**Kick-off: child-size walking humanoid robot with its parking stand**

University robotics labs and technical colleges want a two-legged robot that runs their own gait software. Adult-size machines cost too much and hurt people when they fall, while desktop kits can't carry anything. We will sell a child-size one from our catalogue, complete with a wheeled stand, at 300 a year.

What it has to do:
- 18 driven joints, shared between legs and arms as the designer sees fit.
- Walk with 5 kg shared between both hands, and run at 2.5 m/s without load.
- Stand no taller than 1,300 mm and weigh 30 kg without the stand.
- Run 1.5 hours on a 48 V battery, which a student can change without tools.

Handling and safety:
- One person rolls it, parked on its stand, through a doorway 700 mm wide.
- Parked without power, it must not tip on a floor sloping 5 degrees, however its limbs hang.
- A lifting handle takes 350 N upward.
- An emergency stop to IEC 60947-5-5 cuts the drives, while the computer stays on.

What it must fit:
- The depth camera that our software supports: 90 x 25 x 25 mm, with two M3 holes 45 mm apart in its back.
- Ordinary children's running shoes about 200 mm long, so that a lab can replace worn soles from any shop.

It works indoors, in dry rooms with some workshop dust. Labs will open it, so a technician should be able to change a drive or a fuse with hand tools.

The list price is 25,000 euros, so the works cost must stay below 14,000. Processes and suppliers are open.

---

**What one leg must hold**

I size for 30 kg plus 5 kg, 343 N, on one leg. Running multiplies that; I take 3 g at landing, about 1,030 N.

Eighteen joints could be six in each leg and three in each arm. I choose five and four. An ankle roll joint would put another drive low on the leg, and a three-joint arm loses its yaw or its elbow pitch. The price is that the foot can't tilt sideways by itself: side balance comes from the hip and from stepping.

The hips sit 92 mm off the middle, so one leg carries a sideways moment of 343 x 0.092 = 32 N m, and 95 N m at landing. With an upright yaw axis, the roll drive would take all of it. I lean the yaw axis 45 degrees forward and set the roll axis square to it. Each then takes 0.71 of the moment: 22 N m standing and 67 N m landing. A drive of 30 N m rated and 90 peak does both jobs; upright, it would be too small on both counts.

At the knee, thigh and shin are 200 and 272 mm. Bent 60 degrees, with the hip over the ankle, the knee stands 115 mm off the load line: 39 N m, or 118 at landing. Hip pitch sees 34 N m with the load 100 mm ahead of its axis. Both get 50 N m rated, 150 peak. The ankle's 20 N m rated holds the load 58 mm ahead of its axis, and its 54 N m peak holds a landing at 52 mm.

An arm held straight out carries 2.5 kg at 372 mm, 9.1 N m; the elbow sees 5.2 N m, and so does arm yaw with the elbow bent. All four arm joints get 12 N m rated, 30 peak.

**One drive in three diameters**

A different drive for each of the nine joints of a side would cost more, so I draw one layout at 120, 86 and 58 mm. Each has a frameless motor, a two-stage planetary set, a crossed roller bearing that carries the link or crank on its output, and its own driver board. Ratios are 20:1, 36:1 and 45:1. At 90% efficiency the motors must give 8.2, 2.8 and 0.7 N m. The ankle takes the 58 mm drive with a longer stator and wider gears, and shares its flange, board and bearings. Strain-wave gears would be shorter, but cost more and dislike landing shocks. Torque is read from motor current, which saves 18 sensors.

Three pins carry the torque out of each drive. The ankle's are the worst: 54 / (3 x 0.0135) = 1.3 kN on a 3 mm pin, 190 MPa in shear. The hip yaw and roll drives also take the leg's bending, so each has two roller bearings side by side.

**Keeping the leg light below the hip**

A drive at the knee would be simplest, but the motor, gears and output bearing of a large one alone weigh 1.05 kg. I put the knee drive on the hip pitch axis, outboard of the hip drive, and work the knee through a 38 mm crank and a 200 mm rod. It is a parallelogram, so 1:1. A belt would need pretension that the bearings carry all day. The controller holds the rod to 6 kN. That gives the full 150 N m from 23 to 121 degrees of bend, but only 6 x 11.7 = 70 N m with the leg straight, where the load's lever is small too. The ankle drive sits in the calf with a 22 mm crank; its rod sees up to 3.6 kN at the ends of travel.

Thigh and shin are each two milled 7075 shells with walls of about 2.5 mm. At 300 a year, casting tools for handed limbs would not pay, and cast alloys are weaker than 7075. Milling asks for open pockets with generous corners, which the split gives. Both halves carry bearings or hinge pins, so neither can be a plastic lid. The knee cranks are steel, because needles run on their pins.

**Torso, power and leads**

The pelvis is milled 7075. A wedge block takes its 45-degree face up to an 8 mm 7075 floor, and 6 mm plates, keyed by tenons at floor and spine, make the rest of the frame with a 4 mm back panel. The covers and the two head shells are moulded, all pulled fore and aft: five tools, justified by the look and only over several years' sales. The camera sits in the collar, so no lead has to reach the head.

The battery holds 48 x 7 = 336 Wh, which allows 224 W on average over 1.5 hours. It slides in from the back onto a blind connector, with catches and two thumb screws. Braking energy that it won't take goes into a 3.3 ohm resistor.

Leads can't run through the middle of the drives: the first sun gear of the 58 mm drive is only 12 x 0.4 = 4.8 mm across. In the arms the bus is instead an 8 x 1 mm ribbon that rolls in a covered loop round the pitch, roll and yaw axes. Hardened pins stop pitch and yaw about 2 degrees past their range, before a loop is wound up. At the hips the leads hang in free loops.

**Parking a limp robot**

The drives have no brakes, which saves mass and cost, so the robot folds up without power. A hanging frame would be taller and wider than the robot. My stand reaches in from behind: a peg fills a pocket in the pelvis, and a thumb screw locks it. The base is a U on four braked castors.

**Assembly and service**

Drives are built and tested first, then bolted into their links. The lower leg goes into the thigh as one unit, the knee drive follows, and the inner cover closes it. The torso frame goes onto the pelvis, then boards and covers, then the arms. The chest cover comes off with four screws and opens the way to the fuses. Hand tools reach every drive's screws, but a hip roll, hip pitch or knee drive means opening the thigh, an ankle drive the shin, and a shoulder pitch drive the torso. A hip yaw drive comes out only with the torso off the pelvis and the roll drive out.

**Against the memo**

- Joints: met, 18.
- Height: met, 1,173 of 1,300 mm in shoes with straight legs.
- Mass: missed. My tally of volumes and bought parts gives about 33.7 kg, roughly half of it in the drives. Drives sized for landings and walls of 2.5 mm leave no cheap way to shed 3.7 kg, so I ask the buyer whether 35 kg will do, which leaves room for a stronger handle, a radio receiver, a line's eye, a guard for the hip leads and errors in the tally.
- Walking with 5 kg: to be tested. At the real mass the knee needs 44 of its 50 N m rated. Arms held straight out are close to their limit with their own weight, whose moment must be added up joint by joint.
- Running: to be tested. Hip speed allows 12.2 rad/s x 0.526 m = 6.4 m/s at the foot. A loaded 3 g landing takes 131 of the knee's 150 N m. The gear teeth, at an estimated 1,300 to 1,500 MPa at peak torque, are the weak spot: their life under landings has to be calculated before release, and wider gears drawn if it falls short.
- Battery: 48 V and change without tools are met; 1.5 hours is to be tested.
- Doorway: the width is met, 545 of 700 mm over the swinging castors. Rolling is missed: fully straight legs would reach 11 mm below the floor, so the knees must stay bent or the shoes drag. Limp legs won't stay bent, so the post must be taller; how much, with the toes drooping and the base's arms under the shoes, has to be worked out together with tipping.
- Tipping: to be tested. I estimate 9 degrees with both thighs swung back; legs swung to one side may leave less, so that case must be calculated too. The stand is for parking, not for gait tests at full torque. Labs will try them there, and keeping it upright under power is missed: a switch that the peg presses must hold the drives to a torque and a speed, still to be worked out, that can't tip it.
- Handle: 350 N is to be tested. Its bar sees 80 MPa in bending (175 N x 42 mm on each leg), but the 4 mm panel behind it is unproven, and the robot's own 331 N leaves little margin. A safe lift is missed: lab equipment's handles must hold four times the weight, 4 x 331 = 1,324 N, or 303 MPa in this aluminium bar, which yields at about 275. It needs a stronger one, whose ties to the side plates have to be worked out.
- Emergency stop: the button is to the standard. That it cuts the drives and leaves the computer on is to be tested, and a walking robot will then collapse. Stopping it safely while it walks is missed: it needs a radio stop in the operator's hand, whose receiver has to be chosen and placed, and an eye on the frame for a slack overhead line, whose catching load has to be worked out.
- Camera: met. Its pocket takes 90 x 25 x 25 mm with 0.3 mm to spare round the edge, and the two M3 screws sit 45 mm apart.
- Shoes: to be tested. The foot's last is 158 mm long in a shoe drawn at 190, so a bought pair of 200 has to be tried on. Beyond about 10 degrees toes-up the shin presses on the tongue, and a knee bent 60 degrees needs 25. A notch in the last lets the tongue give way; the force and wear this costs must be measured, and the notch deepened if they are too high.
- Dust: to be tested. The small output bearings rely on a greased O-ring, and the hip leads can snag: they need a guard, which isn't drawn yet.
- Service with hand tools: met for the fuses, to be tested for the drives. In the arms the ribbon's loops are bonded at their ends, and must be bonded again after a change.
- Works cost: not costed, so 14,000 euros isn't shown; parts, milling and assembly have to be priced before release.

**Open points**

The model below doesn't show these changes yet:
- Holding up its release: post, peg switch, handle, radio stop and line, guard for the hip leads.
- Waiting for the buyer's answer: mass.

design.py (build123d, millimetres) builds the pieces and their assembly, and ends with product, the parts list, where each made piece names the folder of its shop programs. Its other words: bodies: what moves as one, the first standing still; joins: how the copies of a body hold; joints: a tree, each at 0 in the pose drawn; stops: copies that meet at the end of a range; loops: pins that close a linkage; couples: gears, screws, belts and cables; cables: drawn only; order: each copy with the way it comes from, and how far; show: about six seconds of the product at work; yearly: how many are made in a year; spec: the ratings, loads, sizes and flows of such a product; drives: what moves each axis; tools: tool points with their payload; balances: it walks, flies, swims or balances. Part 1 of 5:

FILE: design.py
"""Its left is +x, and it faces -y."""

import math
from bisect import bisect
from dataclasses import dataclass, replace
from functools import cache
from itertools import accumulate

from build123d import *


# ---------------------------------------------------------------- skeleton
HIP_X, HIP_Y, HIP_Z = 92, 48, 600  # where the yaw and roll axes cross
HIP_LEAN = 45  # the yaw axis leans forward, and the roll axis stands square to it
HIP_REACH = 120  # along the roll axis to the pitch axis
THIGH, SHIN = 200, 272
LEG_X = 10  # middle of the leg, outboard of the roll axis
SHOULDER_X, SHOULDER_Z, SHOULDER_RISE = 180, 902, 10
ARM_OFFSET, ARM_SEAM, UPPER_ARM, FOREARM = 22, 112, 162, 210
PAYLOAD = 5  # kg, shared by the arms
LEFT, RIGHT = 1, -1
SIDES = {LEFT: "left", RIGHT: "right"}

# Angles from the upright robot: (lowest, highest, left at rest, right at rest). The controller keeps the limbs off each other
AXES = {
    "hip yaw": (-40, 40, 4, 10),
    "hip roll": (-15, 40, -2, -7),
    "hip pitch": (-45, 110, 54, 52),
    "knee": (0, 130, 50, 61),
    "ankle": (-45, 45, 0, -11),
    "shoulder pitch": (-150, 150, -1, 2),
    "shoulder roll": (-10, 130, 5, 5),
    "arm yaw": (-90, 90, -6, -12),
    "elbow": (0, 120, 0, 0),
}

# ---------------------------------------------------------------- screws and fits
PITCH = {2: 0.4, 2.5: 0.45, 3: 0.5, 4: 0.7, 5: 0.8, 6: 1.0, 8: 1.25}
CORE = {2: 1.6, 2.5: 2.05, 3: 2.5, 4: 3.3, 5: 4.2, 6: 5.0, 8: 6.8}
CLEAR = {2: 2.4, 2.5: 2.9, 3: 3.4, 4: 4.5, 5: 5.5, 6: 6.6, 8: 9.0}
HEAD = {2: 3.8, 2.5: 4.5, 3: 5.5, 4: 7.0, 5: 8.5, 6: 10.0, 8: 13.0}  # ISO 4762
COUNTERBORE = {2: 4.3, 3: 6.0, 4: 8.0, 5: 10.0, 6: 11.0, 8: 14.0}
SINK = 2.24  # head of ISO 10642 over its thread
SPOT_FACE = 7  # over a countersunk M3
CLINCH_HOLE = 5.4  # for M4
LEAD = 0.5  # lead-in chamfers
PLAY = 0.04  # off every pilot and pin that slips in
WIDE_PLAY = 0.15  # off the spigots over 50
TIGHT = 0.03  # off the bores of drawn cups: R6, for light metal
RACE = 0.01  # off the ground pins that needles run on
BOND = 0.03  # play of a bearing's seat in aluminium, for retaining compound
JOURNAL, HUB_TIGHT = 0.005, 0.03  # on the ground sun shafts: k5 under the ball bearings, and under the rotor's reamed hub
DOWEL = 0.02  # a dowel's reamer: under size where it is pressed, over size where it slips
GAP = 1  # between links that turn on each other
LINK_WALL, BAY_R, LAND = 2.5, 5.5, 4  # what the bays leave of a link's walls and floors, their corners, and the radius that stands round a cover's screw
BALL_BEARINGS = {"686": (6, 13, 5), "6800": (10, 19, 5), "6801": (12, 21, 5), "6901": (12, 24, 6), "6002": (15, 32, 9)}  # ISO 15
NEEDLE_BEARINGS = {"HN0808": (8, 12, 8), "HN1010": (10, 14, 10), "HN1210": (12, 16, 10), "HK1522": (15, 21, 22)}  # ISO 3245; HN: full complement
CUP_SEATS = {size: round(outside - TIGHT, 2) for size, (_, outside, _) in NEEDLE_BEARINGS.items()}

# ---------------------------------------------------------------- drives
BOARD, BOARD_GAP = 1.6, 2.9  # over the potted stator; pins are clipped to 1.5
BOARD_EARS, EAR_R, EAR_HOLE, BOARD_PLAY = (0, 180, 270), 2.7, 2.2, 0.2  # three screwed ears, which fit the housing one way only
BOARD_RELIEF = 2.5  # in the cap, over the board's edge and its screws
SHIM, NIP = 0.2, 0.03  # a shim of 0.1 to 0.5 is picked so that the output bearing's outer ring stands the nip into its clamp
BULKHEAD = 2.5
PILOT_HEIGHT, PIN_HEIGHT = 2, 3
LARGE_PILOT = 2.5  # stands on the link, and enters the large drive's flange
SOCKET, SOCKET_X, SOCKET_DEPTH = (15, 11, 5.2), 7.6, 5.5  # XT30 (2+2), one for bus in and one for bus out
SOCKET_PINS, SOCKET_PIN_Y, SOCKET_PIN = (-4.9, 0.1, 3.9, 5.9), 9, 2  # minus, plus and the CAN pair; from the mouth; the power pins' hole
PLUG, PLUG_TAIL = (12.5, 6), (16.5, 7)  # its moulded grip: length and height; length and width at the lead
PLUG_LOCK = 10.5  # from the mouth to the screw that locks both plugs
NOTCH = (31, 6)
ENCODER_RING, ENCODER_MAGNET, ENCODER_ROD = (18, 24, 2), (4, 1), 1.5
GAP_PAD, TRANSISTOR = 1, 1.1  # heights over the board; the pad as squeezed
SEAL, GLAND = (38, 2), (42, 2.8)  # ISO 3601 ring on the small flanges, squeezed an eighth
CAP = 8
OUTPUT_SCREWS, OUTPUT_PINS, CAP_SCREWS, RING_PINS = range(0, 360, 60), (90, 210, 330), (45, 135, 225, 315), (90, 270)


@dataclass(frozen=True)
class Drive:
    """A joint drive. Its output face lies at z = 0, its socket points to +y, and depths run toward -z."""

    name: str
    family: str  # whose flange, cap, board, gears and bearings it takes
    body: float
    front: float  # depth of the housing's front face
    roller: tuple  # crossed roller bearing: bore, outside, width
    roller_at: float
    gears_end: float
    gears: tuple  # output stage and first stage: module, sun, planet, ring, number of planets
    face: float  # width of the output stage
    ring_pin: float
    stator: tuple  # outside, bore, length over the end windings
    slots: int  # 12 to every 14 poles
    bridge: tuple  # the row of six transistors: from the axis, pitch, width
    rotor_bearing: str
    mount: tuple  # thread, circle, angles
    output: tuple  # thread, circle, pin, pilot
    cap_screw: float
    rated: float
    peak: float
    speed: float
    amps: float
    grams: tuple  # stator, magnet ring, ring gear, carrier with planets, sun, crossed roller bearing
    rows: int = 1  # crossed roller bearings side by side

    ratio = property(lambda d: math.prod(1 + ring / sun for _, sun, _, ring, _ in d.gears))
    roller_end = property(lambda d: d.roller_at + d.rows * d.roller[2])
    race = property(lambda d: (d.roller[0] + d.roller[1]) / 4)
    shoulder = property(lambda d: d.race - 1)
    ball = property(lambda d: BALL_BEARINGS[d.rotor_bearing])
    hub_end = property(lambda d: d.gears_end + 2 * d.ball[2] + 1)
    stator_at = property(lambda d: d.gears_end + BULKHEAD + 0.5)
    stator_end = property(lambda d: d.stator_at + d.stator[2])
    web_at = property(lambda d: d.hub_end + 0.5)
    web_end = property(lambda d: d.stator_end - 1.5)
    magnet_bore = property(lambda d: d.stator[1] - 5)
    board_at = property(lambda d: d.stator_end + BOARD_GAP)
    magnet_at = property(lambda d: d.board_at - 2.9)
    board_d = property(lambda d: d.stator[0] + 1.6)
    ear_circle = property(lambda d: d.board_d + 3)
    rear = property(lambda d: d.board_at + BOARD)
    length = property(lambda d: d.rear + CAP)
    cap_room = property(lambda d: d.stator[0] / 2 - 0.5)
    lead_y = property(lambda d: d.bridge[0] + d.bridge[2])
    lock_y = property(lambda d: d.mount[1] / 2 + 0.5)
    socket_y = property(lambda d: d.lock_y - PLUG_LOCK)


SIX, EIGHT = tuple(range(0, 360, 60)), tuple(22.5 + 45 * k for k in range(8))
SMALL = Drive("Small", "Small", body=58, front=7, roller=(35, 46, 5), roller_at=5.5, gears_end=25.5, gears=((0.5, 22, 30, 82, 4), (0.4, 12, 45, 102, 3)), face=6, ring_pin=2.5,
              stator=(46, 31, 14), slots=12, bridge=(11, 4.3, 6), rotor_bearing="686",
              mount=(3, 52, SIX), output=(3, 27, 3, 14), cap_screw=2, rated=12, peak=30, speed=570, amps=10.5, grams=(92, 16, 39, 67, 4, 24))
ANKLE = replace(SMALL, name="Ankle", gears_end=32, face=11, stator=(46, 31, 22), rated=20, peak=54, speed=800, amps=22, grams=(145, 27, 57, 95, 5, 24))
MEDIUM = Drive("Medium", "Medium", body=86, front=9, roller=(50, 66, 8), rows=2, roller_at=4, gears_end=39, gears=((0.8, 15, 30, 75, 3),) * 2, face=10, ring_pin=2.5,
               stator=(70, 51, 17), slots=24, bridge=(20, 5.8, 8), rotor_bearing="6800",
               mount=(4, 78, EIGHT), output=(5, 38, 4, 22), cap_screw=3, rated=30, peak=90, speed=800, amps=34, grams=(190, 33, 90, 201, 12, 84))
LARGE = Drive("Large", "Large", body=120, front=4 + NIP, roller=(70, 86, 8), roller_at=4, gears_end=30, gears=((1.125, 20, 25, 70, 3),) * 2, face=8, ring_pin=2.5,
              stator=(104, 80, 21), slots=36, bridge=(30, 5.8, 8), rotor_bearing="6901",
              mount=(4, 112, EIGHT), output=(6, 50, 5, 30), cap_screw=3, rated=50, peak=150, speed=700, amps=50, grams=(425, 68, 131, 281, 32, 110))
NOSE, NOSE_END = 102, 18  # the large drive's pilot
RETAINER, RETAINER_CIRCLE = 3, 93
NOSE_TAPS = range(0, 360, 45)
# Blind holes that lighten a housing's wall between its screws: drill, circle, angles
FRONT_HOLES = {"Small": (4, 52, [a + b for a in SIX for b in (15, 30, 45)]), "Medium": (6, 78, [a + b for a in NOSE_TAPS for b in (-11.25, 0, 11.25)]),
               "Large": (5.5, 94, [a for a in range(0, 360, 9) if a not in NOSE_TAPS])}
REAR_HOLES = {"Medium": (5, 79, [a for a in EIGHT if abs(a - 90) > 45]), "Large": (5.5, 112.5, [a + b for a in NOSE_TAPS for b in (-15, -7.5, 7.5, 15)])}
DOME_D, DOME_HEIGHT = 98, 7
HUB_BOSS, HUB_WEB = 11, 2
CARRIER_HOLLOW = (26, 12)  # in the long hub that a pair of bearings needs
IDLER_D, IDLER_SKIRT, IDLER_BEARING = 64, 2.5, "6801"
BARREL = SMALL.rear - IDLER_SKIRT - 0.5  # how far a link reaches over a drive with an idler cap

# ---------------------------------------------------------------- pelvis and hips: z along the yaw axis, y along the roll axis
YAW_FACE, ROLL_FACE = 56, 42  # output faces, from the crossing
CUP_D, CUP_TOP, CUP_WINDOW = 106, 122, (34, 14)
CUP_WINDOW_ANGLE = 247.5
CUP_BAND, CUP_WAIST = 19, 94
WEDGE_HOLE, WEDGE_HOLES = 10, (91, 45)  # drilled where the bridge meets the cups: diameter, and their spacing
LID, LID_CROWN, LID_CROWN_R, LID_CIRCLE = 5, 3, 44.8, 96
BRIDGE = 30  # half depth
BRIDGE_SCREWS = [(x, y) for x in (-24, 24) for y in (-16, 16)]
BRIDGE_ROOF = 12
BRIDGE_POCKET, BRIDGE_BAYS, BRIDGE_DOWELS = (76, 52, 9), (89, 36, 8.5), [(-24, 0), (24, 0)]
YAW_PLATE, YAW_RING, YAW_R = 10, 15, 50
YAW_BAYS, GUSSET_BAY = 7.5, [(38, 35.5), (28, 35.5), (38, 24)]  # the depth of the bays in the plate, and the corners of those in the gussets
ROLL_BASE, ROLL_BASE_R, ROLL_RING_R = 11, 31, 63
PITCH_FACE, KNEE_FACE = 4, 33  # output faces on the pitch axis

# ---------------------------------------------------------------- thigh, shin and foot: outlines are (y, z), about the upper joint
THIGH_IN, THIGH_OUT = -18, 38
BELL_R, BELL_END, BELL_FLOOR = 64, 68, 7.5
KNEE_R, KNEE_FRONT = 18, 60
THIGH_SCREWS = [(-56.5, -40), (-55.5, -95), (-55.3, -170), (22, -72), (7, -138)]
THIGH_EDGE = 3
FLARE_STEPS = [(74, 9.5, 38.5), (70.3, 5.5, 43.5)]  # the bay's floor steps up under the bell's flare: radius, half width, and where across
KNEE_CRANK, LEVER_ANGLE = 38, 18
KNEE_ROD_X, KNEE_ROD = 11.9, 10
ROD_CHEEK, ROD_SLOT = 5, 42  # of the rod's fork
CRANK_DISC, CRANK_STUB, STUB_FOOT, STUB_PILOT = 6.5, 14, 34, 14
STOP_WALL, STOP_FOOT, STOP_TOP, OVERRUN = 3, 28, 47, 2  # the knee's stops: the thigh's rear wall, their reach above the knee, and the degrees past either end of its range
BUFFER, BUFFER_LENGTH, BUFFER_PROUD, BUFFER_AT = (6, 3), 13.5, 1.2, 37  # a tube through that wall, which either stop meets first
RIG_HOLE, RIG_AT, RIG_ANGLE = 4, (6.5, -100), 50  # a pin through rod and thigh holds the linkage while the drive goes in and is zeroed
KNEE_PIN_HOLE, ANKLE_PIN_HOLE, DOWEL_TIGHT, DOWEL_SLIP = (round(d, 2) for d in (10 - DOWEL, 8 - DOWEL, 4 - DOWEL, 4 + DOWEL))
THIGH_DOWEL, SHIN_DOWEL, DOWEL_DEPTH = (-55.2, -180), (-36, -32), 5.5
THIGH_HOLLOW = (142, -135, 130)  # its rear edge
LEAD_X, LEAD_IN, LEAD_OUT = 30, -100, (-14, -172)  # the ankle's lead runs inside the thigh: across, the height at which it comes through that edge, and where it leaves the outer face
CABLE_SLEEVE = (20, 9, 3, 1)  # lines either slot, which passes a plug: length, width, height and wall
CLIP_AT, CLIP_REACH, CLIP = (28, 5, -124), 8, (8, 0.8)  # the lead's clip under the cover
TONGUE, TONGUE_R = 28, 15
WASHER, END_PLAY = 1, 0.1
KNEE_SEAT, ANKLE_SEAT = 5, 3
SHIN_IN, SHIN_SPLIT, SHIN_OUT, SHIN_TAPER, ANKLE_LAND = -16, -8, 35, 4, 31.5
CALF, CALF_R, CALF_END, CALF_DISC = (-10, -60), 34, 51, -21
ANKLE_FACE, ANKLE_CRANK, ANKLE_ROD, ANKLE_R = 13, 22, 8, 13
ANKLE_BOSS, CRANK_BEARING = 8, "6002"
SHIN_SLOT_TOP, SHIN_SLOT, TAPER_TOP = -128, 15, -117
ROD_WAY = 11  # keeps a finger from the crank
SHIN_HOLLOW = (-339, -170, 305)  # its front edge
SHIN_FLOORS = (29.3, -11.3)  # of the bays in shin and cover
SHIN_STEPS = [((-28.7, -195), 30.4, -12.2), ((-32, -150), 31.6, -13.2)]  # they step up with the taper: from what front corner, to where across in either
SHIN_SCREWS = [(-45, -34), (-27, -30), (9, -110), (7, -170), (7, -222)]
LUG, ANKLE_HUB, ANKLE_HUB_R = 20, 26, 11
CLEVIS_CHEEK, EYE_WASHER, PULL_DOWEL = 4.5, 0.5, (8, 20, 5, 9)  # at both ends of the ankle's rod; the dowel's diameter, length, thread and its depth
CRANK_SLOT, FOOT_SLOT, FOOT_SLOT_LEAN = 2, (11, 21), 25  # the clevises' floors, from crank's and ankle's axis, and the end of the foot's
FOOT_DROP, FOOT_PLATE = 36, 4.5
FOOT_PRINT, FOOT_RIB = [(0, 35, 21), (0, -76, 26)], -92
LAST_TOP, LAST_WALL, LAST_SCREWS = [(-106, -24), (-76, -10), (-46, 6), (40, 20), (60, 20)], 2, [(-18, -42), (18, -42), (0, 38)]
LAST_NOTCH = (36, -85)  # width and front end of the gap under the shoe's tongue
# Rows: along, from and to across, from and to in height, fullness, widest line
SOLE = [(-70, -31, 31, -52, 0, (8, 4), -38), (-36, -35, 35, -54, 0, (8, 4), -40), (10, -35, 35, -54, 0, (8, 4), -41), (52, -40, 40, -54, 0, (8, 4), -42), (82, -38, 38, -51, 0, (8, 4), -39),
        (120, -30, 30, -43, 0, (8, 4), -31)]
UPPER = [(-65, -26, 26, -60, 38, 3.5, -24), (-34, -31, 31, -60, 32, 3.5, -26), (-5, -31, 31, -60, 32, 3.5, -28), (30, -33, 33, -60, 50, 3, -30), (58, -36, 36, -60, 18, 2.4, -32),
         (84, -34, 34, -58, 0, 2.4, -31), (116, -27, 27, -52, -9, 2.4, -27)]
SOLE_LINE = [(80, -18), (40, -22, 30), (-5, -35, 60), (-70, -36, 80), (-140, -24)]
DIAL_D, DIAL_AT, DIAL_LEAN = 32, (0, -50, 25), 52
TOE_GUARD, LACE_GUIDE = (24, -107, -16), (0, -75, 4)  # width, back and top; place
HEEL_LOOP = (14, (61, 26), (65, 46))  # width, root and eye

# ---------------------------------------------------------------- arms
CHEEK_GAP = 28  # from the arm's middle to either cheek
YOKE_FACE, YOKE_BASE, YOKE_R, YOKE_CHEEK, YOKE_DISC = 45, 7.5, 31, 8, 3
YOKE_SCREWS = [(YOKE_BASE / 2 - YOKE_FACE, z) for z in (-26, 26)]
ARM_R, ARM_TOP, RELIEF_R = 32, 23.5, 33.5
SLEEVE_TOP, SLEEVE_BORE, SPIGOT, SPIGOT_BORE = 38, 58.8, 10, 49
DOME_SLOT = (18, -28, 28, 6.3, 58)  # lightens the shoulder's dome: radius, from and to what angle, half width and depth
SLEEVE_VENT, VENT_HOLE, VENT_HOLES = (22, 13, -55), 4, [(x, -42.5) for x in (-8, 0, 8)]  # a window's width, height and z, under a row of holes
SLEEVE_WINDOW = (33, 18, -58)  # behind, for the plugs
ROLL_SOCKETS = 315  # they point down the arm's cable way
SLEEVE_SCREWS = (30, 90, 150, 210, 330)  # in the closed band round the spigot
# The arm's bus is a ribbon, which rolls in a covered hairpin loop round the pitch, roll and yaw axes
RIBBON, RIBBON_WAY, RIBBON_BEND, RIBBON_EXIT = (8, 1), 11, 4, 8.5  # width and thickness; its notches; its fixed bends; where it leaves an angled plug's back, from the mouth
LOOP_DEPTH, LOOP_HUB, LOOP_RIM = 9, 19, 30.3  # the loops' rooms in the shoulder's mount and in the elbow's housing
PITCH_STOP, STOP_PIN, STOP_PIN_PROUD = 24.5, (5, 12), 2.5  # a pin between the pitch loop's legs keeps the arm from winding it up: from the axis, its size, and its reach into the yoke's groove
STOP_PIN_HOLE, STOP_GROOVE = round(STOP_PIN[0] - DOWEL, 2), STOP_PIN[0] / 2 + 0.2  # the groove's half width
YAW_STOP, YAW_PINS = 27.5, (135, 225)  # two pins under the sleeve meet a land in the elbow's housing, and keep the forearm from winding up the yaw loop: from the axis, and their angles
YAW_PIN, YAW_PIN_PROUD, YAW_GROOVE = 10, 3.2, 3.6  # their length, their reach into that housing, and the depth of their groove
YAW_LOOP_DROP, YAW_LOOP_END, YAW_COLLAR = 4, 50, (22.8, 3.5)  # the yaw loop lies lower, under the pins; the angle at which its room ends; radius and reach of the sleeve's collar, which keeps it down
ROLL_LOOP = (13.5, 27, 8.5)  # the room in the shoulder's cheek: hub, rim and depth
PLUG_WAY, SLEEVE_WAY, ELBOW_WAY = 3.1, (27, 6), (22.4, 12)  # slots that pass a plug: half their width; in sleeve and elbow, from the axis and to either side
SLEEVE_GROOVE = 30.5  # from the axis: the ribbon runs down it, beside the yaw drive
ELBOW_R, ELBOW_RELIEF, ELBOW_CHEEK = 34, 45.5, 10
DISC_D, DISC = 50, 1
ELBOW_SEAM = (1.6, 0.2)  # a groove round the barrel's middle: radius and depth; the housing is one piece
FORK_SCREWS = [(2, -42), (14, -39)]
CONE_X, CONE_TOP, CONE_D, WRIST_D = 6, 66, 38, 24
STUB_D, STUB = 30, 16
HAND_D = 36

# ---------------------------------------------------------------- torso and head; rows: height, from and to across, front, back, fullness
TORSO = [(645, -103, 103, -78, 70, 5), (662, -109, 109, -86, 80, 5), (700, -113, 113, -92, 90, 5), (790, -114, 114, -92, 94, 5), (845, -118, 118, -89, 94, 5),
         (885, -122, 122, -81, 93, (5, 4.4)), (915, -121, 121, -69, 89, (4.6, 3.6)), (936, -108, 108, -57, 78, (3.8, 3)), (953, -82, 82, -45, 62, 2.6),
         (969, -52, 52, -35, 48, 2.2), (988, -40, 40, -33, 42, 2.1)]
HEAD_ROWS = [(985, -52, 52, -84, 42, 2.3), (1016, -59, 59, -93, 45, 2.3), (1045, -66, 66, -100, 52, 2.3), (1085, -71, 71, -102, 62, 2.3), (1162, -72, 72, -98, 62, 2.3)]
HEAD_ENDS = dict(start=(20, "dome"), end=(66, "dome"))
FRONT, BACK = -1, 1
WALL, SEAM, DRAFT = 2.5, 0.5, 0.6
CHEST = [(100, 650, 36), (100, 918, 30), (78, 948, 3), (48, 914, 18)]  # half of its outline, up the side and down the neckline
COLLAR_BAND, COLLAR_RISE = [(50, 905), (80, 930), (64, 937, 1), (46, 921, 14)], 1  # half of the raised band along the neckline
TORSO_TOP, BACK_LOW = 985, 732
BACK_WINDOW = (140, 908)  # for the battery and the buttons: width and top
HEAD_SCREWS, TORSO_SCREWS = [(56.5, 1025), (66, 1095)], [(62, 952)]  # on either side
CAMERA, CAMERA_FACE, CAMERA_Z, CAMERA_HOLES = (90, 25, 25), -63, 938, 45  # RealSense D435
BEZEL, CAMERA_PORT, CAMERA_PLUG = -66, 3.5, (8, 5.5, 11)  # the USB-C port lies in the camera's end, so far from its back
FRAME_X, FRAME_FRONT, FRAME_BACK, PLATE = 88, -46, 76, 6
FLOOR_Z, DECK_Z = 733, 914  # undersides
FLOOR, SILL = 8, 4.5  # the floor's thickness, and what stands of the side plates under its tenons
FLOOR_WINDOWS = [(56, 34, 0, 51), (30, 34, -50, 51), (30, 34, 50, 51)]  # behind the waist block: width, depth, x, y
FLOOR_SCREWS, DECK_SCREWS = (-39, 15, 69), (42, 58)  # y in the side plates
SPINE_Y, SPINE_SCREWS = -16, (760, 820)
WAIST_HALF, WAIST_POCKET = 33, (32, 75, 9, 0, -21.5, 47)  # its width, length, corners, middle and depth
WAIST_SCREWS = [(x, y) for x in (-24, 24) for y in (-34, 14)]
MOUNT_D, MOUNT_FLANGE, MOUNT_SCREW = 84, 35, 26
MOUNT_NOTCH = (20, 5.5)  # for the ribbon: width, and depth from the drive's output face
TAB, TAB_Y, TAB_Z, FLANK_Z = 2.4, -38, (765, 825), 750
TENON, TENON_PLAY, FLOOR_TENONS, SPINE_TENON = 20, 0.2, (-20, 50), 790
PANEL, PANEL_TOP = 4, 910
PANEL_SCREWS, BACK_SCREWS = (752, 825, 898), [(x, z) for x in (-77, 77) for z in (765, 865)]
BATTERY, BATTERY_Y, TRAY = (132, 96, 114), -4, 3
TRAY_SINK = 0.5  # keeps the screws' heads off the battery
TRAY_SCREWS = [(side * x, y) for side in SIDES for x, y in ((48, 10), (31.5, 68))]
BATTERY_SCREWS, BATTERY_EAR = [(42, 868), (-42, 729)], 4
SOCKET_FLANGE, SOCKET_SCREWS = 36, 26  # of the battery's socket
BUTTON_X, BUTTON_Z, BUTTON_D = -38, 883, 16
STOP_Z, STOP_D, STOP_HEAD = 710, 22, (40, 32)  # IEC 60947-5-5 mushroom, alone below the battery and 20 proud of it
RESISTOR, RESISTOR_Y, RESISTOR_HOLES = (50, 29, 15), 47, (39.7, 21.4)  # aluminium-housed, size 50
FAN, FAN_HOLES = 40, 32
POWER_BOARD, POWER_Z, POWER_HOLES = (140, 70), 782, (130, 60)
FUSE_PEGS = [(-35.6, -4), (-35.6, 4)]  # of the main fuses' holders
POWER_PLUGS = {"battery": (-52, 3.5), "right leg": (-54, -18), "right arm": (-25, -17), "left arm": (25, -17), "left leg": (54, -18), "bus": (0, -30),
               "power button": (-52, 30), "stop button": (-38, 30), "computer": (38, 30), "fan": (50, 30), "brake resistor": (64, 11)}
LEG_CABLE, ARM_CABLE, SMALL_CABLE = 5, 4, 2.5
BENDS = 3.5  # their radius, in diameters
COMPUTER, COMPUTER_Z, COMPUTER_HOLES = (100, 72), 866, (92, 64)
COMPUTER_PORTS = (-27, -9, 9, 27)
HEAT_SINK, SINK_Y, FINS, FAN_HEADER = (60, 46, 6), 4, 12, (40, 4, 6)  # the computer's own fan sits on its fins
SPACER, COVER_SPACER = 6, 15
IMU_Z, IMU_HOLES = 712, 36
NECK_D, NECK_FLANGE, NECK_CIRCLE, NECK_TOP, NECK_Y = 36, 60, 48, 1050, 8
NECK_FOOT, NECK_SCREWS = 5, (1012, 1038)
HANDLE_Z, HANDLE_HOLES, HANDLE_HEIGHT = 900, 120, 42

# ---------------------------------------------------------------- stand
POST_Y, POST_D, POST_WALL, POST_TOP = 94, 40, 3, 630
POST_PLAY, SLIT, PINCH_X = 0.1, 5, 14  # flange and saddle are slit behind the post and pinched onto it, and a cross bolt clocks each
STAND_TURN = -7
BASE_Z, BASE = 52, 12
POST_PLUG = (3, 10, 3, 0.8)  # head, shank, wall and oversize
FLANGE_D, FLANGE, FLANGE_HUB, FLANGE_CIRCLE = 100, 16, 36, 72
BASE_ARM, BASE_CORNER, BASE_CROTCH, BASE_SPLAY = 35, (122, 44, 12), (70, -82, 30), 18
CASTORS = [(226, -332, BASE_SPLAY), (-226, -332, -BASE_SPLAY), (113, 35, 0), (-113, 35, 0)]  # x, y and turn
CASTOR_HOLES, CASTOR_WHEEL, CASTOR_TRAIL, CASTOR_WIDTH = 30, 40, 14, 20
SADDLE_HALF, SADDLE_BOTTOM, SADDLE_ARM, SADDLE_TAIL, SADDLE_LIP = 27, 590, 602, 35, 12
PEG, PEG_PLAY, PEG_FLOOR, PEG_SCREWS = 40, 0.4, 6, [(x, y) for x in (-18, 18) for y in (-8, 14)]  # it fills the pelvis's pocket
STAND_LOCK = 82  # height in the pelvis of the screw that locks it on the peg


# ================================================================ smooth bodies
def section(x, y0, y1, z0, z1, n, mid, slope, side):
    """The outline across X at x: y0 to y1 wide at height mid, z0 to z1 high. n: 2 an ellipse, 3 full, 6 nearly square; (above, below) if they differ. Both halves lean in from mid by slope, the draft."""
    y, half, edges = (y0 + y1) / 2, (y1 - y0) / 2, []
    for high, power in zip((z1 - mid, z0 - mid), n if isinstance(n, tuple) else (n, n)):
        if abs(high) < 1e-6:
            edges.append(Edge.make_line((x, y1, mid), (x, y0, mid)))
            continue
        lean = min(slope * abs(high), 0.6 * half)
        turns = [k * math.pi / 400 for k in range(401)]
        rise = [abs(math.sin(t)) ** (2 / power) if 0 < k < 400 else 0 for k, t in enumerate(turns)]
        fine = [Vector(x, y + (half - lean * r) * math.copysign(abs(math.cos(t)) ** (2 / power), math.cos(t)), mid + high * r) for t, r in zip(turns, rise)]
        run = [0, *accumulate((b - a).length for a, b in zip(fine, fine[1:]))]
        spots = [(bisect(run, s := run[-1] * k / 12) - 1, s) for k in range(1, 12)]
        points = [fine[0], *(fine[i] + (fine[i + 1] - fine[i]) * ((s - run[i]) / (run[i + 1] - run[i])) for i, s in spots), fine[-1]]
        ways = [Vector(0, -lean, way * high).normalized() * (run[-1] / 12) for way in (1, -1)]
        edges.append(Edge.make_spline(points, ways, parameters=list(range(13)), scale=False))
    return Wire([edges[side < 0], Edge.make_line((x, y0, mid), (x, y1, mid))] if side else edges)


def rounded(s, depth, how):
    """Rows that close the end s over depth: a "dome", a barrel about "y" or "z" (which narrows at its tip, for draft), or "flat" with an edge of that radius."""
    x, y0, y1, z0, z1, n, mid = s
    y, out = (y0 + y1) / 2, []
    for f in (0.12, 0.2, 0.3, 0.4, 0.5, 0.6, 0.7, 0.8, 0.87, 0.93, 0.97, 0.99, 1):
        fy, fz = {"dome": (f, f), "y": (1, f), "z": (f, 1 - (1 - f) ** 4 * 1.3), "flat": (1, 1)}[how]
        edge = abs(depth) * (1 - f) * (how == "flat")
        out.append((x + depth * (1 - math.sqrt(1 - f * f)), y + (y0 - y) * fy + edge, y + (y1 - y) * fy - edge, mid + (z0 - mid) * fz + edge, mid + (z1 - mid) * fz - edge, n, mid))
    return out


def even(rows):
    """Rows at even steps, on curves that pass through the given ones and never overshoot them: a loft through uneven sections bulges."""
    flat = [(*r[:5], *(r[5] if isinstance(r[5], tuple) else (r[5], r[5])), r[6]) for r in rows]
    steps = [math.hypot(b[0] - a[0], max(abs(v - u) for u, v in zip(a[1:5], b[1:5]))) for a, b in zip(flat, flat[1:])]
    rates = [[(v - u) / h for u, v in zip(a, b)] for a, b, h in zip(flat, flat[1:], steps)]
    slopes = [rates[0], *([2 * p * q / (p + q) if p * q > 0 else 0 for p, q in zip(a, b)] for a, b in zip(rates, rates[1:])), rates[-1]]
    out, count = [], min(max(round(sum(steps) / 15), 20), 40)
    for i in range(count):
        s, k = i * sum(steps) / (count - 1), 0
        while k < len(steps) - 1 and s > steps[k]:
            s, k = s - steps[k], k + 1
        t, h = s / steps[k], steps[k]
        r = [(1 + 2 * t) * (1 - t) ** 2 * a + t * (1 - t) ** 2 * h * p + t * t * (3 - 2 * t) * b + t * t * (t - 1) * h * q for a, b, p, q in zip(flat[k], flat[k + 1], slopes[k], slopes[k + 1])]
        out.append((*r[:5], (r[5], r[6]), r[7]))
    return out


def laid(rows, wall, start, end, past):
    rows = [(*r[:5], r[5] if len(r) > 5 else 2.5, r[6] if len(r) > 6 else (r[3] + r[4]) / 2) for r in rows]
    if wall:
        slope = lambda k, i: (rows[min(k + 1, len(rows) - 1)][i] - rows[max(k - 1, 0)][i]) / (rows[min(k + 1, len(rows) - 1)][0] - rows[max(k - 1, 0)][0])
        rows = [(r[0], *(r[i] + wall * math.hypot(1, slope(k, i)) * (1 if i % 2 else -1) for i in range(1, 5)), *r[5:]) for k, r in enumerate(rows)]
    for way, how in ((1, start), (-1, end)):
        first, rest = (rows[0], rows[1:]) if way > 0 else (rows[-1], rows[-2::-1])
        first = (first[0] + way * (wall if how else -past * bool(wall)), *first[1:])
        rows = ((rounded(first, way * max(how[0] - wall, 1), how[1]) if how else [first]) + rest)[::way]
    return even(rows)


def body(rows, wall=0.0, start=None, end=None, side=0, past=1.0, draft=1.5, at=Plane.XY):
    """A smooth solid along X through rows (x, y0, y1, z0, z1, n, mid); n and mid may be left off; mid = z0 (a flat bottom) is for solid bodies with square or dome ends only.
    start, end: (depth, "dome", "y", "z" or "flat") closes that end inside the first or last x, round or with an edge radius, and the next row lies further in than depth; None cuts it square and leaves it open.
    With wall: the room inside, which runs past an open end. side: 1 or -1 gives only what lies above or below mid; a room then reaches 1 past it, so that a half shell is the one less the other. at: where X, Y and Z lie."""
    rows = [(*r[:6], r[6] - side * bool(wall)) for r in laid(rows, wall, start, end, past)]
    near = [(rows[max(k - 1, 0)], rows[min(k + 1, len(rows) - 1)]) for k in range(len(rows))]
    steep = [min(math.hypot(1, max(abs(b[1] - a[1]), abs(b[2] - a[2])) / (b[0] - a[0])), 4) for a, b in near]
    return Solid.make_loft([at * section(*r, math.tan(math.radians(draft)) * s, side) for r, s in zip(rows, steep)])


# ================================================================ sketches and features
CUT, KEEP = Mode.SUBTRACT, Mode.INTERSECT
X, Y, Z = Vector(1, 0, 0), Vector(0, 1, 0), Vector(0, 0, 1)


def facing(origin, z, y=None):
    """A plane by its normal and, if it matters, its y."""
    return Plane(origin, z_dir=z) if y is None else Plane(origin, x_dir=Vector(y).cross(Vector(z)), z_dir=z)


def side_at(x):
    """Sketches in (y, z)."""
    return Plane.YZ.offset(x)


def front_at(y):
    """Sketches in (x, z); its normal points forward."""
    return Plane.XZ.offset(-y)


def level(z):
    return Plane.XY.offset(z)


def polar(r, angle):
    return r * math.cos(math.radians(angle)), r * math.sin(math.radians(angle))


def circle_of(d, angles):
    return [polar(d / 2, a) for a in angles]


def corners_of(w, h):
    return [(x * w / 2, y * h / 2) for x, y in ((-1, -1), (1, -1), (1, 1), (-1, 1))]


def spots(plane, points, flip=False):
    """Places on a plane, for holes and screws, which run against its normal (flip: along it)."""
    return [plane.location * Pos(*p) * Rot(180 * flip, 0, 0) for p in points]


def closed(runs):
    """A face from points and three-point arcs, joined by lines."""
    edges = [Edge.make_three_point_arc(*r) for r in runs if len(r) == 3]
    edges += [Edge.make_line(a[-1], b[0]) for a, b in zip(runs, runs[1:] + runs[:1]) if (a[-1] - b[0]).length > 1e-6]
    face = Face(Wire(edges))
    return face if face.normal_at().Z > 0 else -face


def outline(*corners):
    """A polygon; a third number rounds that corner."""
    points, runs = [Vector(c[0], c[1]) for c in corners], []
    for k, (corner, p) in enumerate(zip(corners, points)):
        if len(corner) == 2:
            runs.append([p])
            continue
        a, b = (points[k - 1] - p).normalized(), (points[(k + 1) % len(points)] - p).normalized()
        r, half = corner[2], math.acos(a.dot(b)) / 2
        runs.append([p + a * (r / math.tan(half)), p + (a + b).normalized() * (r / math.sin(half) - r), p + b * (r / math.tan(half))])
    return closed(runs)


def symmetric(*half):
    """An outline from its corners on the +x side."""
    return outline(*half, *[(-x, *rest) for x, *rest in half[::-1]])


def belt(*circles):
    """The outline of a belt laid anticlockwise round circles (x, y, r); a negative r is a hollow, and 0 a corner."""
    normals = []
    for a, b in zip(circles, circles[1:] + circles[:1]):
        run = Vector(b[0] - a[0], b[1] - a[1])
        normals.append(math.degrees(math.atan2(run.Y, run.X) - math.acos((a[2] - b[2]) / run.length)))
    runs = []
    for k, (x, y, r) in enumerate(circles):
        turn = (normals[k] - normals[k - 1]) % 360 - 360 * (r < 0)
        runs.append([Vector(x, y) + Vector(*polar(r, normals[k - 1] + turn * f)) for f in ((0, 0.5, 1) if r else (0,))])
    return closed(runs)


def oblong(w, h, r=0, x=0, y=0):
    return outline(*[(x + u, y + v, r) if r else (x + u, y + v) for u, v in corners_of(w, h)])


def kidney(radius, angle, spread, r):
    """A slot across a radius, reaching spread degrees to either side."""
    return belt((*polar(radius, angle - spread), r), (*polar(radius, angle + spread), r))


def arc_slot(radius, start, end, r):
    """A slot along a circle, anticlockwise between two angles."""
    def tip(angle, turn):
        return [Vector(*polar(radius, angle)) + Vector(*polar(r, angle + turn + a)) for a in (0, 90, 180)]

    outer, inner = ([Vector(*polar(radius + side * r, a)) for a in (start, (start + end) / 2, end)[::side]] for side in SIDES)
    return closed([outer, tip(end, 0), inner, tip(start, 180)])


def disc(r, x=0, y=0):
    return Face(Wire.make_circle(r, Plane((x, y, 0))))


def pad(plane, sketch, amount, mode=Mode.ADD):
    """Extrudes a sketch, or several, from a plane."""
    faces = [plane * s for s in (sketch if isinstance(sketch, list) else [sketch])]
    return extrude(faces, amount=amount, dir=plane.z_dir, mode=mode)


def turned(*profile, at=(Location(),), mode=Mode.ADD):
    """Revolves a profile of (r, z) about the z axis of each place."""
    solid = revolve(Plane.XZ * outline(*profile), Axis.Z, mode=Mode.PRIVATE).solid()
    copies = [solid.moved(place) for place in at]
    if mode != Mode.PRIVATE:
        add(copies, mode=mode)
    return copies[0]


def tube(inner, outer, z0, z1, **how):
    return turned((inner / 2, z0), (outer / 2, z0), (outer / 2, z1), (inner / 2, z1), **how)


def drilled(places, d, depth):
    tube(0, d, 0, -depth, at=places, mode=CUT)


def bored(places, d, depth):
    """A seat with its lead-in."""
    turned((0, 0), (d / 2 + LEAD, 0), (d / 2, -LEAD), (d / 2, -depth), (0, -depth), at=places, mode=CUT)


def tapped(places, m, depth):
    """A blind thread, its core drilled three pitches deeper."""
    end = -depth - 3 * PITCH[m]
    turned((0, 0), (m / 2, 0), (m / 2, -depth), (CORE[m] / 2, -depth), (CORE[m] / 2, end), (0, end), at=places, mode=CUT)


def counterbored(seats, m, grip, above):
    """Holes for cap screws whose heads bear on the places."""
    r, big = CLEAR[m] / 2, COUNTERBORE[m] / 2
    turned((0, above), (big, above), (big, 0), (r, 0), (r, -grip), (0, -grip), at=seats, mode=CUT)


def countersunk(places, m, grip):
    r, big = CLEAR[m] / 2, SINK * m / 2
    turned((0, 0), (big, 0), (r, r - big), (r, -grip), (0, -grip), at=places, mode=CUT)


def rim(piece, axis, end):
    """The edges round the farthest (-1) or nearest (0) face along an axis."""
    return piece.faces().sort_by(axis)[end].outer_wire().edges()


def mirrored(left):
    with BuildPart() as piece:
        mirror(left, about=Plane.YZ)
    return piece.part


def mount_seats(d, plane):
    """Where the heads bear of the screws that hold a small or medium drive."""
    return spots(plane.offset(-GAP - d.mount[0] - 0.5), circle_of(*d.mount[1:]))


def drive_seat(d, plane, depth):
    """Takes a small or medium drive. Its output bearing is the pilot, and the floor nips that bearing's outer ring before the housing seats; before the small one, which is open, lies the seal's gland."""
    lip, pilot, wall = d.race + 1, d.roller[1] / 2, d.body / 2 + 0.2
    gland, collar, floor = GLAND[0] / 2, GLAND[1] - d.roller_at, -d.roller_at - NIP
    mouth = [(d.shoulder + 0.25, -GAP), (d.shoulder + 0.25, collar), (gland, collar), (gland, floor + 0.4), (gland + 0.4, floor)] if d.family == "Small" else [(lip, -GAP), (lip, floor)]
    turned((0, -GAP), *mouth, (pilot, floor), (pilot, LEAD - d.front), (pilot + LEAD, -d.front), (wall, -d.front),
           (wall, LEAD - depth), (wall + LEAD, -depth), (0, -depth), at=[plane.location], mode=CUT)
    counterbored(mount_seats(d, plane), d.mount[0], d.front - GAP - d.mount[0] - 0.5, d.mount[0] + 0.5)


def bearing_seat(size, plane):
    """The outer ring slides in, so that the cover comes off by its screws alone; the inner ring runs clear."""
    _, outside, width = BALL_BEARINGS[size]
    bored([plane.location], outside + BOND, width)
    drilled([plane.location], outside - 3, width + 0.5)


def output_seats(d, plane):
    """Where the screws sit that hold a link to a drive's output."""
    return spots(plane.offset(6.5 if d is LARGE else 4), circle_of(d.output[1], OUTPUT_SCREWS))


def output_holes(d, plane, thick):
    """Pilot, three pin holes and the screw holes for a drive's output."""
    m, circle, pin, pilot = d.output
    drilled(spots(plane, circle_of(circle, OUTPUT_PINS), flip=True), pin, PIN_HEIGHT + 1)
    if d is LARGE:
        r = (pilot - PLAY) / 2
        turned((0, 0), (r, 0), (r, LEAD - LARGE_PILOT), (r - LEAD, -LARGE_PILOT), (0, -LARGE_PILOT), at=[plane.location])
        countersunk(output_seats(d, plane), m, 6.5)
        tube(0, 13.5, 0, max(thick - 6.5, 1), at=output_seats(d, plane), mode=CUT)
    else:
        bored(spots(plane, [(0, 0)], flip=True), pilot, PILOT_HEIGHT + 0.5)
        counterbored(output_seats(d, plane), m, 4, thick - 4)


# ================================================================ drives
def cap_seats(d):
    return spots(level(-d.rear - 4.5), circle_of(d.mount[1], CAP_SCREWS), flip=True)


def lock_seat(d):
    return spots(level(-d.rear - PLUG[1]), [(0, d.lock_y)], flip=True)


def board_seats(d, depth):
    return spots(level(-depth), circle_of(d.ear_circle, BOARD_EARS), flip=True)


def board_outline(d, grow=0):
    """A disc, with its ears blended in."""
    r = d.board_d / 2 + grow
    face = (disc(r) + [belt((0, 0, EAR_R + grow), (*ear, EAR_R + grow)) for ear in circle_of(d.ear_circle, BOARD_EARS)]).face()
    return face.fillet_2d(1 - grow, [v for v in face.vertices() if abs(math.hypot(v.X, v.Y) - r) < 0.01])


RETAINER_SEATS = spots(level(RETAINER - LARGE.front), circle_of(RETAINER_CIRCLE, NOSE_TAPS))
THROUGH_SEATS = spots(level(-LARGE.length), circle_of(*LARGE.mount[1:]), flip=True)


def ring_pins(d):
    return spots(level(-d.gears_end), circle_of(d.roller[1] - d.ring_pin - 1.5, RING_PINS))


def make_housing(d):
    """Gears in front of the bulkhead, motor behind it; its hub carries both rotor bearings."""
    r, bore, seat, stator = (d.body - PLAY * (d is SMALL)) / 2, (d.roller[1] + BOND) / 2, (d.ball[1] + BOND) / 2, d.stator[0] / 2
    back = d.gears_end + BULKHEAD
    nose = [(NOSE / 2 - LEAD, -d.front), ((NOSE - WIDE_PLAY) / 2, -d.front - LEAD), ((NOSE - WIDE_PLAY) / 2, -NOSE_END)] if d is LARGE else []
    face = NOSE_END if d is LARGE else d.front
    with BuildPart() as piece:
        turned((bore + 0.3, -d.front), *nose, (r - LEAD, -face), (r, -face - LEAD), (r, LEAD - d.rear), (r - LEAD, -d.rear),
               (stator + 0.3, -d.rear), (stator + 0.3, -d.board_at), (stator, 0.3 - d.board_at), (stator, -d.stator_at), (stator - 1, -d.stator_at), (stator - 1, -back),
               (seat + 2, -back), (seat + 2, -d.hub_end), (seat - 1, -d.hub_end), (seat - 1, 1 - d.hub_end), (seat, 1 - d.hub_end), (seat, -d.gears_end - 0.3), (seat + 0.3, -d.gears_end),
               (bore, -d.gears_end), (bore, -d.front - 0.3))
        pad(level(-d.rear), board_outline(d, BOARD_PLAY), BOARD, CUT)
        tapped(board_seats(d, d.board_at), 2, 5.2)
        drilled(ring_pins(d), d.ring_pin, BULKHEAD)
        tapped(spots(level(-face), circle_of(d.mount[1], NOSE_TAPS if d is LARGE else d.mount[2])), d.mount[0], 2 * d.mount[0] + 1)
        tapped(spots(level(-d.rear), circle_of(d.mount[1], CAP_SCREWS), flip=True), d.cap_screw, 6.5)
        tapped(spots(level(-d.rear), [(0, d.lock_y)], flip=True), 3, 7)
        hole, *pattern = FRONT_HOLES[d.family]
        drilled(spots(level(-d.front), circle_of(*pattern)), hole, min((d.gears_end if d is LARGE else d.rear - 11.5) - d.front, round(8.5 * hole)))
        if d.family in REAR_HOLES:
            hole, *pattern = REAR_HOLES[d.family]
            drilled(spots(level(-d.rear), circle_of(*pattern), flip=True), hole, d.rear - face - (3 if d is LARGE else 13))
        if d is LARGE:
            drilled(spots(level(-face), circle_of(*d.mount[1:])), CLEAR[4], d.rear - face)
            tapped(spots(level(-d.front), circle_of(RETAINER_CIRCLE, NOSE_TAPS)), 3, 6)
    return piece.part


def make_rotor_hub(d):
    """A steel cup, pressed on the sun's shaft, that is the magnets' back iron: poles of 6 to 7 mm put 1.4 T into its wall. A step centres the encoder ring."""
    r, bore, step = (d.magnet_bore - PLAY) / 2, (d.ball[0] - 1) / 2, (ENCODER_RING[0] - PLAY) / 2
    with BuildPart() as piece:
        turned((r - 2, -d.stator_at - 0.5), (r + 1, -d.stator_at - 0.5), (r + 1, -d.stator_at - 1.5), (r, -d.stator_at - 1.5), (r, LEAD - d.web_end), (r - LEAD, -d.web_end),
               (step, -d.web_end), (step, -d.web_end - 0.6), (bore, -d.web_end - 0.6), (bore, -d.web_at), (r - 2, -d.web_at, 0.5))
        if d.family != "Small":
            tube(2 * HUB_BOSS, 2 * r - 4, -d.web_at - HUB_WEB, -d.web_end, mode=CUT)
            drilled(spots(level(-d.web_at), circle_of(round(r - 2 + HUB_BOSS), SIX)), min(round(r - HUB_BOSS - 4), 15), HUB_WEB)
    return piece.part

def make_output_flange(d):
    """The link's screws draw it and the carrier against the two sides of the bearing's inner ring."""
    m, circle, pin, pilot = d.output
    nose, spigot, end = (pilot - PLAY) / 2, (d.roller[0] - PLAY) / 2, -d.roller_at - 2
    if d is LARGE:
        middle = [(0, -LARGE_PILOT - 0.2), (pilot / 2, -LARGE_PILOT - 0.2), (pilot / 2, -LEAD), (pilot / 2 + LEAD, 0)]
    else:
        middle = [(0, PILOT_HEIGHT), (nose - LEAD, PILOT_HEIGHT), (nose, PILOT_HEIGHT - LEAD), (nose, 0)]
    with BuildPart() as piece:
        turned(*middle, (d.shoulder - LEAD, 0), (d.shoulder, -LEAD), (d.shoulder, -d.roller_at),
               (spigot, -d.roller_at), (spigot, end + LEAD), (spigot - LEAD, end), (0, end))
        drilled(spots(Plane.XY, circle_of(circle, OUTPUT_SCREWS)), CLEAR[m], -end)
        drilled(spots(Plane.XY, circle_of(circle, OUTPUT_PINS)), pin, -end)
    return piece.part


def bridge_outline(d, y=0):
    _, pitch, width = d.bridge
    return belt((-2.5 * pitch, y, width / 2), (2.5 * pitch, y, width / 2))


def make_gap_pad(d):
    with BuildPart() as piece:
        pad(Plane.XY, bridge_outline(d), GAP_PAD)
    return piece.part


def make_cap(d, idler=False):
    """Closes the drive, and bears on the housing's rim alone; a land takes the transistors' heat. The idler is centred on the housing by its skirt, and its stub carries a fork's second cheek."""
    r, end, roof = (IDLER_D if idler else d.body) / 2, -d.length, -d.rear - NOTCH[1]
    bore, _, width = BALL_BEARINGS[IDLER_BEARING]
    if idler:
        stub, tip = (bore - BOND) / 2, end - GAP - width
        back = [(r, end, 1), (bore / 2 + 1.2, end), (bore / 2 + 1.2, end - GAP), (stub, end - GAP), (stub, tip + LEAD), (stub - LEAD, tip), (0, tip)]
    elif d is LARGE:
        back = [(r, end + LEAD), (r - LEAD, end), (DOME_D / 2, end), (DOME_D / 2 - 1.5, end - DOME_HEIGHT, 5), (0, end - DOME_HEIGHT)]
    else:
        back = [(r, end + LEAD), (r - LEAD, end), (0, end)]
    hollow = [(0, end - DOME_HEIGHT + 2), (DOME_D / 2 - 5, end - DOME_HEIGHT + 2), (DOME_D / 2 - 5, roof)] if d is LARGE else [(0, roof)]
    edge, land = IDLER_SKIRT * idler - d.rear, -d.rear - TRANSISTOR - GAP_PAD
    skirt = [(d.body / 2, -d.rear), (d.body / 2, edge - 0.3), (d.body / 2 + 0.3, edge)] * idler
    with BuildPart() as piece:
        turned(*hollow, (d.cap_room, roof), (d.cap_room, -d.rear), *skirt, (r - LEAD, edge), (r, edge - LEAD), *back)
        pad(level(-d.rear), board_outline(d, BOARD_PLAY), -BOARD_RELIEF, CUT)
        pad(level(land), bridge_outline(d, -d.bridge[0]), hollow[0][1] - land)
        pad(level(roof), oblong(NOTCH[0], r, y=r / 2 + 1), edge - roof, CUT)
        pad(level(end), oblong(NOTCH[0], 20, 3.2, y=d.lock_y + 3.5), roof - end, CUT)
        counterbored(cap_seats(d), d.cap_screw, 4.5, CAP - 4.5)
        if d is LARGE:
            drilled(THROUGH_SEATS, CLEAR[4], CAP)
    return piece.part


def make_bearing_retainer():
    with BuildPart() as piece:
        tube(2 * LARGE.race + 2, NOSE - 0.4, RETAINER - LARGE.front, -LARGE.front)
        countersunk(RETAINER_SEATS, 3, RETAINER)
    return piece.part


def make_bearing_shim(d):
    """Lies between the ring gear and the output bearing's outer ring."""
    return make_ring(2 * d.race + 1, d.roller[1] - 0.3, 0, SHIM)


def make_driver_board(d):
    with BuildPart() as piece:
        pad(Plane.XY, board_outline(d), BOARD)
        drilled(spots(level(BOARD), circle_of(d.ear_circle, BOARD_EARS)), EAR_HOLE, BOARD)
        drilled(spots(level(BOARD), [(side * SOCKET_X + x, d.socket_y - SOCKET_PIN_Y) for side in SIDES for x in SOCKET_PINS[:2]]), SOCKET_PIN, BOARD)
    return piece.part


def make_stator(d):
    """Wound teeth in a ring of laminations, potted with a thermistor."""
    outer, bore, length = d.stator
    slot = (outer - bore) / 2 - 3
    with BuildPart() as piece:
        tube(bore, outer - PLAY, -d.stator_at, -d.stator_end)
        pad(level(-d.stator_end), [Rot(0, 0, a) * oblong(slot, 1.5, x=bore / 2 + 1 + slot / 2) for a in range(0, 360, 360 // d.slots)], length, CUT)
    return piece.part


def make_magnet_ring(d):
    return make_ring(d.magnet_bore, d.stator[1] - 0.8, -d.stator_at - 1.5, -d.web_end)


def make_encoder_ring(d):
    """Its 14 poles cancel on the axis, where the output's magnet is read."""
    return make_ring(*ENCODER_RING[:2], -d.web_end, -d.web_end - ENCODER_RING[2])


def make_ring_gear(d):
    module, _, _, ring, _ = d.gears[0]
    pitch, outer, relief, face = module * ring / 2, (d.roller[1] - PLAY) / 2, stages(d)[0] - 0.2, -d.roller_end - SHIM
    with BuildPart() as piece:
        turned((d.race + 0.5, face), (outer, face), (outer, LEAD - d.gears_end), (outer - LEAD, -d.gears_end), (pitch, -d.gears_end), (pitch, -relief), (d.race + 0.5, -relief))
        tube(0, d.ring_pin - 0.1, 0, -2, at=ring_pins(d))
    return piece.part


def stages(d):
    """Depths: the output carrier's back, the first carrier's front and back."""
    plate = d.roller_end + 2.5
    return plate, plate + d.face, plate + d.face + 2


def make_carrier(d):
    """Both aluminium carriers with their steel planets, as pitch cylinders on hollow pins; three pins clock the link, and a rod takes the output's angle to the board."""
    m, circle, pin, _ = d.output
    plate, middle, first = stages(d)
    face, hub, rod = -d.roller_at - 2.1, (d.roller[0] - PLAY) / 2, ENCODER_ROD / 2
    second_sun = d.gears[0][0] * d.gears[0][1] / 2 - 0.2
    with BuildPart() as piece:
        turned((0, face), (hub, face), (hub, -d.roller_end), (d.shoulder, -d.roller_end), (d.shoulder, -plate), (second_sun, -plate), (second_sun, -middle),
               (hub - 1, -middle), (hub - 1, -first), (rod, -first), (rod, -d.magnet_at), (0, -d.magnet_at))
        for (module, sun, planet, _, count), start, end in zip(d.gears, (plate, first), (middle - 0.2, d.gears_end - 0.5)):
            tube(round(module * planet / 2), module * planet - 0.4, -start, -end, at=spots(Plane.XY, circle_of(module * (sun + planet), range(90, 450, 360 // count))))
        tube(0, pin - PLAY, face, PIN_HEIGHT, at=spots(Plane.XY, circle_of(circle, OUTPUT_PINS)))
        drilled(spots(level(face), circle_of(circle, OUTPUT_SCREWS)), m, plate + face)
        if d.rows > 1:
            drilled([Pos(0, 0, face)], *CARRIER_HOLLOW)
    return piece.part


def make_sun_shaft(d):
    module, sun, *_ = d.gears[1]
    bore = ENCODER_ROD / 2 + 0.2
    top, journal, seat = -stages(d)[2] - 0.3, (d.ball[0] + JOURNAL) / 2, (d.ball[0] - 1 + HUB_TIGHT) / 2
    with BuildPart() as piece:
        turned((bore, top), (module * sun / 2, top), (module * sun / 2, 0.4 - d.gears_end), (journal + 0.7, 0.4 - d.gears_end), (journal + 0.7, -d.gears_end), (journal, -d.gears_end),
               (journal, -d.web_at), (seat, -d.web_at), (seat, 0.8 - d.web_end), (seat - 0.3, 0.3 - d.web_end), (bore, 0.3 - d.web_end))
    return piece.part


def make_roller_ring(d, outer):
    """One ring of the crossed roller bearing."""
    edge, race = d.roller[outer] / 2, d.race + (0.025 if outer else -0.025)
    middle, back = -d.roller_at - d.roller[2] / 2, -d.roller_at - d.roller[2]
    with BuildPart() as piece:
        turned((edge, -d.roller_at), (race, -d.roller_at), (race, middle + 1.2), (race + 1.2, middle), (race, middle - 1.2), (race, back), (edge, back))
    return piece.part


def plug_outline():
    """Chamfered at the minus pole."""
    return outline((-6.8, -4.6), (5.6, -4.6), (6.8, -3.4), (6.8, -1.8), (5.6, -0.6), (-6.8, -0.6))


def make_drive_socket():
    with BuildPart() as piece:
        pad(Plane.XY, oblong(*SOCKET[:2], y=-SOCKET[1] / 2), -SOCKET[2])
        pad(front_at(0), plug_outline(), SOCKET_DEPTH, CUT)
    return piece.part


def make_bus_plug(lead=True):
    """The grip is moulded over plug and jacket. A screw in the grooves between two grips clamps both to the housing, so that no pull reaches the sockets."""
    half = SOCKET[0] / 2
    with BuildPart() as piece:
        pad(Plane.XY, symmetric((half, 0), (half, PLUG[0]), *[(PLUG_TAIL[1] / 2, PLUG_TAIL[0])] * lead), -PLUG[1])
        pad(front_at(0), plug_outline(), SOCKET_DEPTH)
        drilled(spots(Plane.XY, [(side * SOCKET_X, PLUG_LOCK) for side in SIDES]), 3.2, PLUG[1])
    return piece.part


def make_ribbon_plug():
    """Its grip is short and rounded, to pass the arm's slots; the ribbon leaves its end or, angled, its back."""
    blank = make_bus_plug(lead=False)
    with BuildPart() as piece:
        add(blank)
        pad(front_at(PLUG[0]), oblong(SOCKET[0], PLUG[1], 1, y=-PLUG[1] / 2), PLUG[0] + SOCKET_DEPTH, KEEP)
    return piece.part


# ================================================================ standard parts
def make_ring(inner, outer, z0, z1):
    with BuildPart() as piece:
        tube(inner, outer, z0, z1)
    return piece.part


def make_ball_ring(size, outer):
    bore, outside, width = BALL_BEARINGS[size]
    race = round(bore + 0.32 * (outside - bore), 1)
    return make_ring(race + 0.1, outside, 0, width) if outer else make_ring(bore, race, 0, width)


def make_needle_bearing(size):
    bore, outside, width = NEEDLE_BEARINGS[size]
    return make_ring(bore + PLAY, outside, -width / 2, width / 2)


def make_output_seal():
    with BuildPart() as piece:
        Torus(sum(SEAL) / 2, SEAL[1] / 2)
    return piece.part


def make_cable_clip():
    """A P-clip; its screw stands on the origin, and its cable runs along y."""
    (width, thick), r = CLIP, LEG_CABLE / 2
    with BuildPart() as piece:
        pad(Plane.XY, oblong(CLIP_REACH + 4, width, x=CLIP_REACH / 2 - 2), thick)
        pad(front_at(width / 2), disc(r + thick, CLIP_REACH, r + thick + 0.1), width)
        pad(front_at(width / 2), disc(r, CLIP_REACH, r + thick + 0.1), width, CUT)
        drilled([Pos(0, 0, thick)], CLEAR[3], thick)
    return piece.part


def lead_slot(inset=0):
    length, width = CABLE_SLEEVE[:2]
    return oblong(length - 2 * inset, width - 2 * inset, 3.2 - inset)
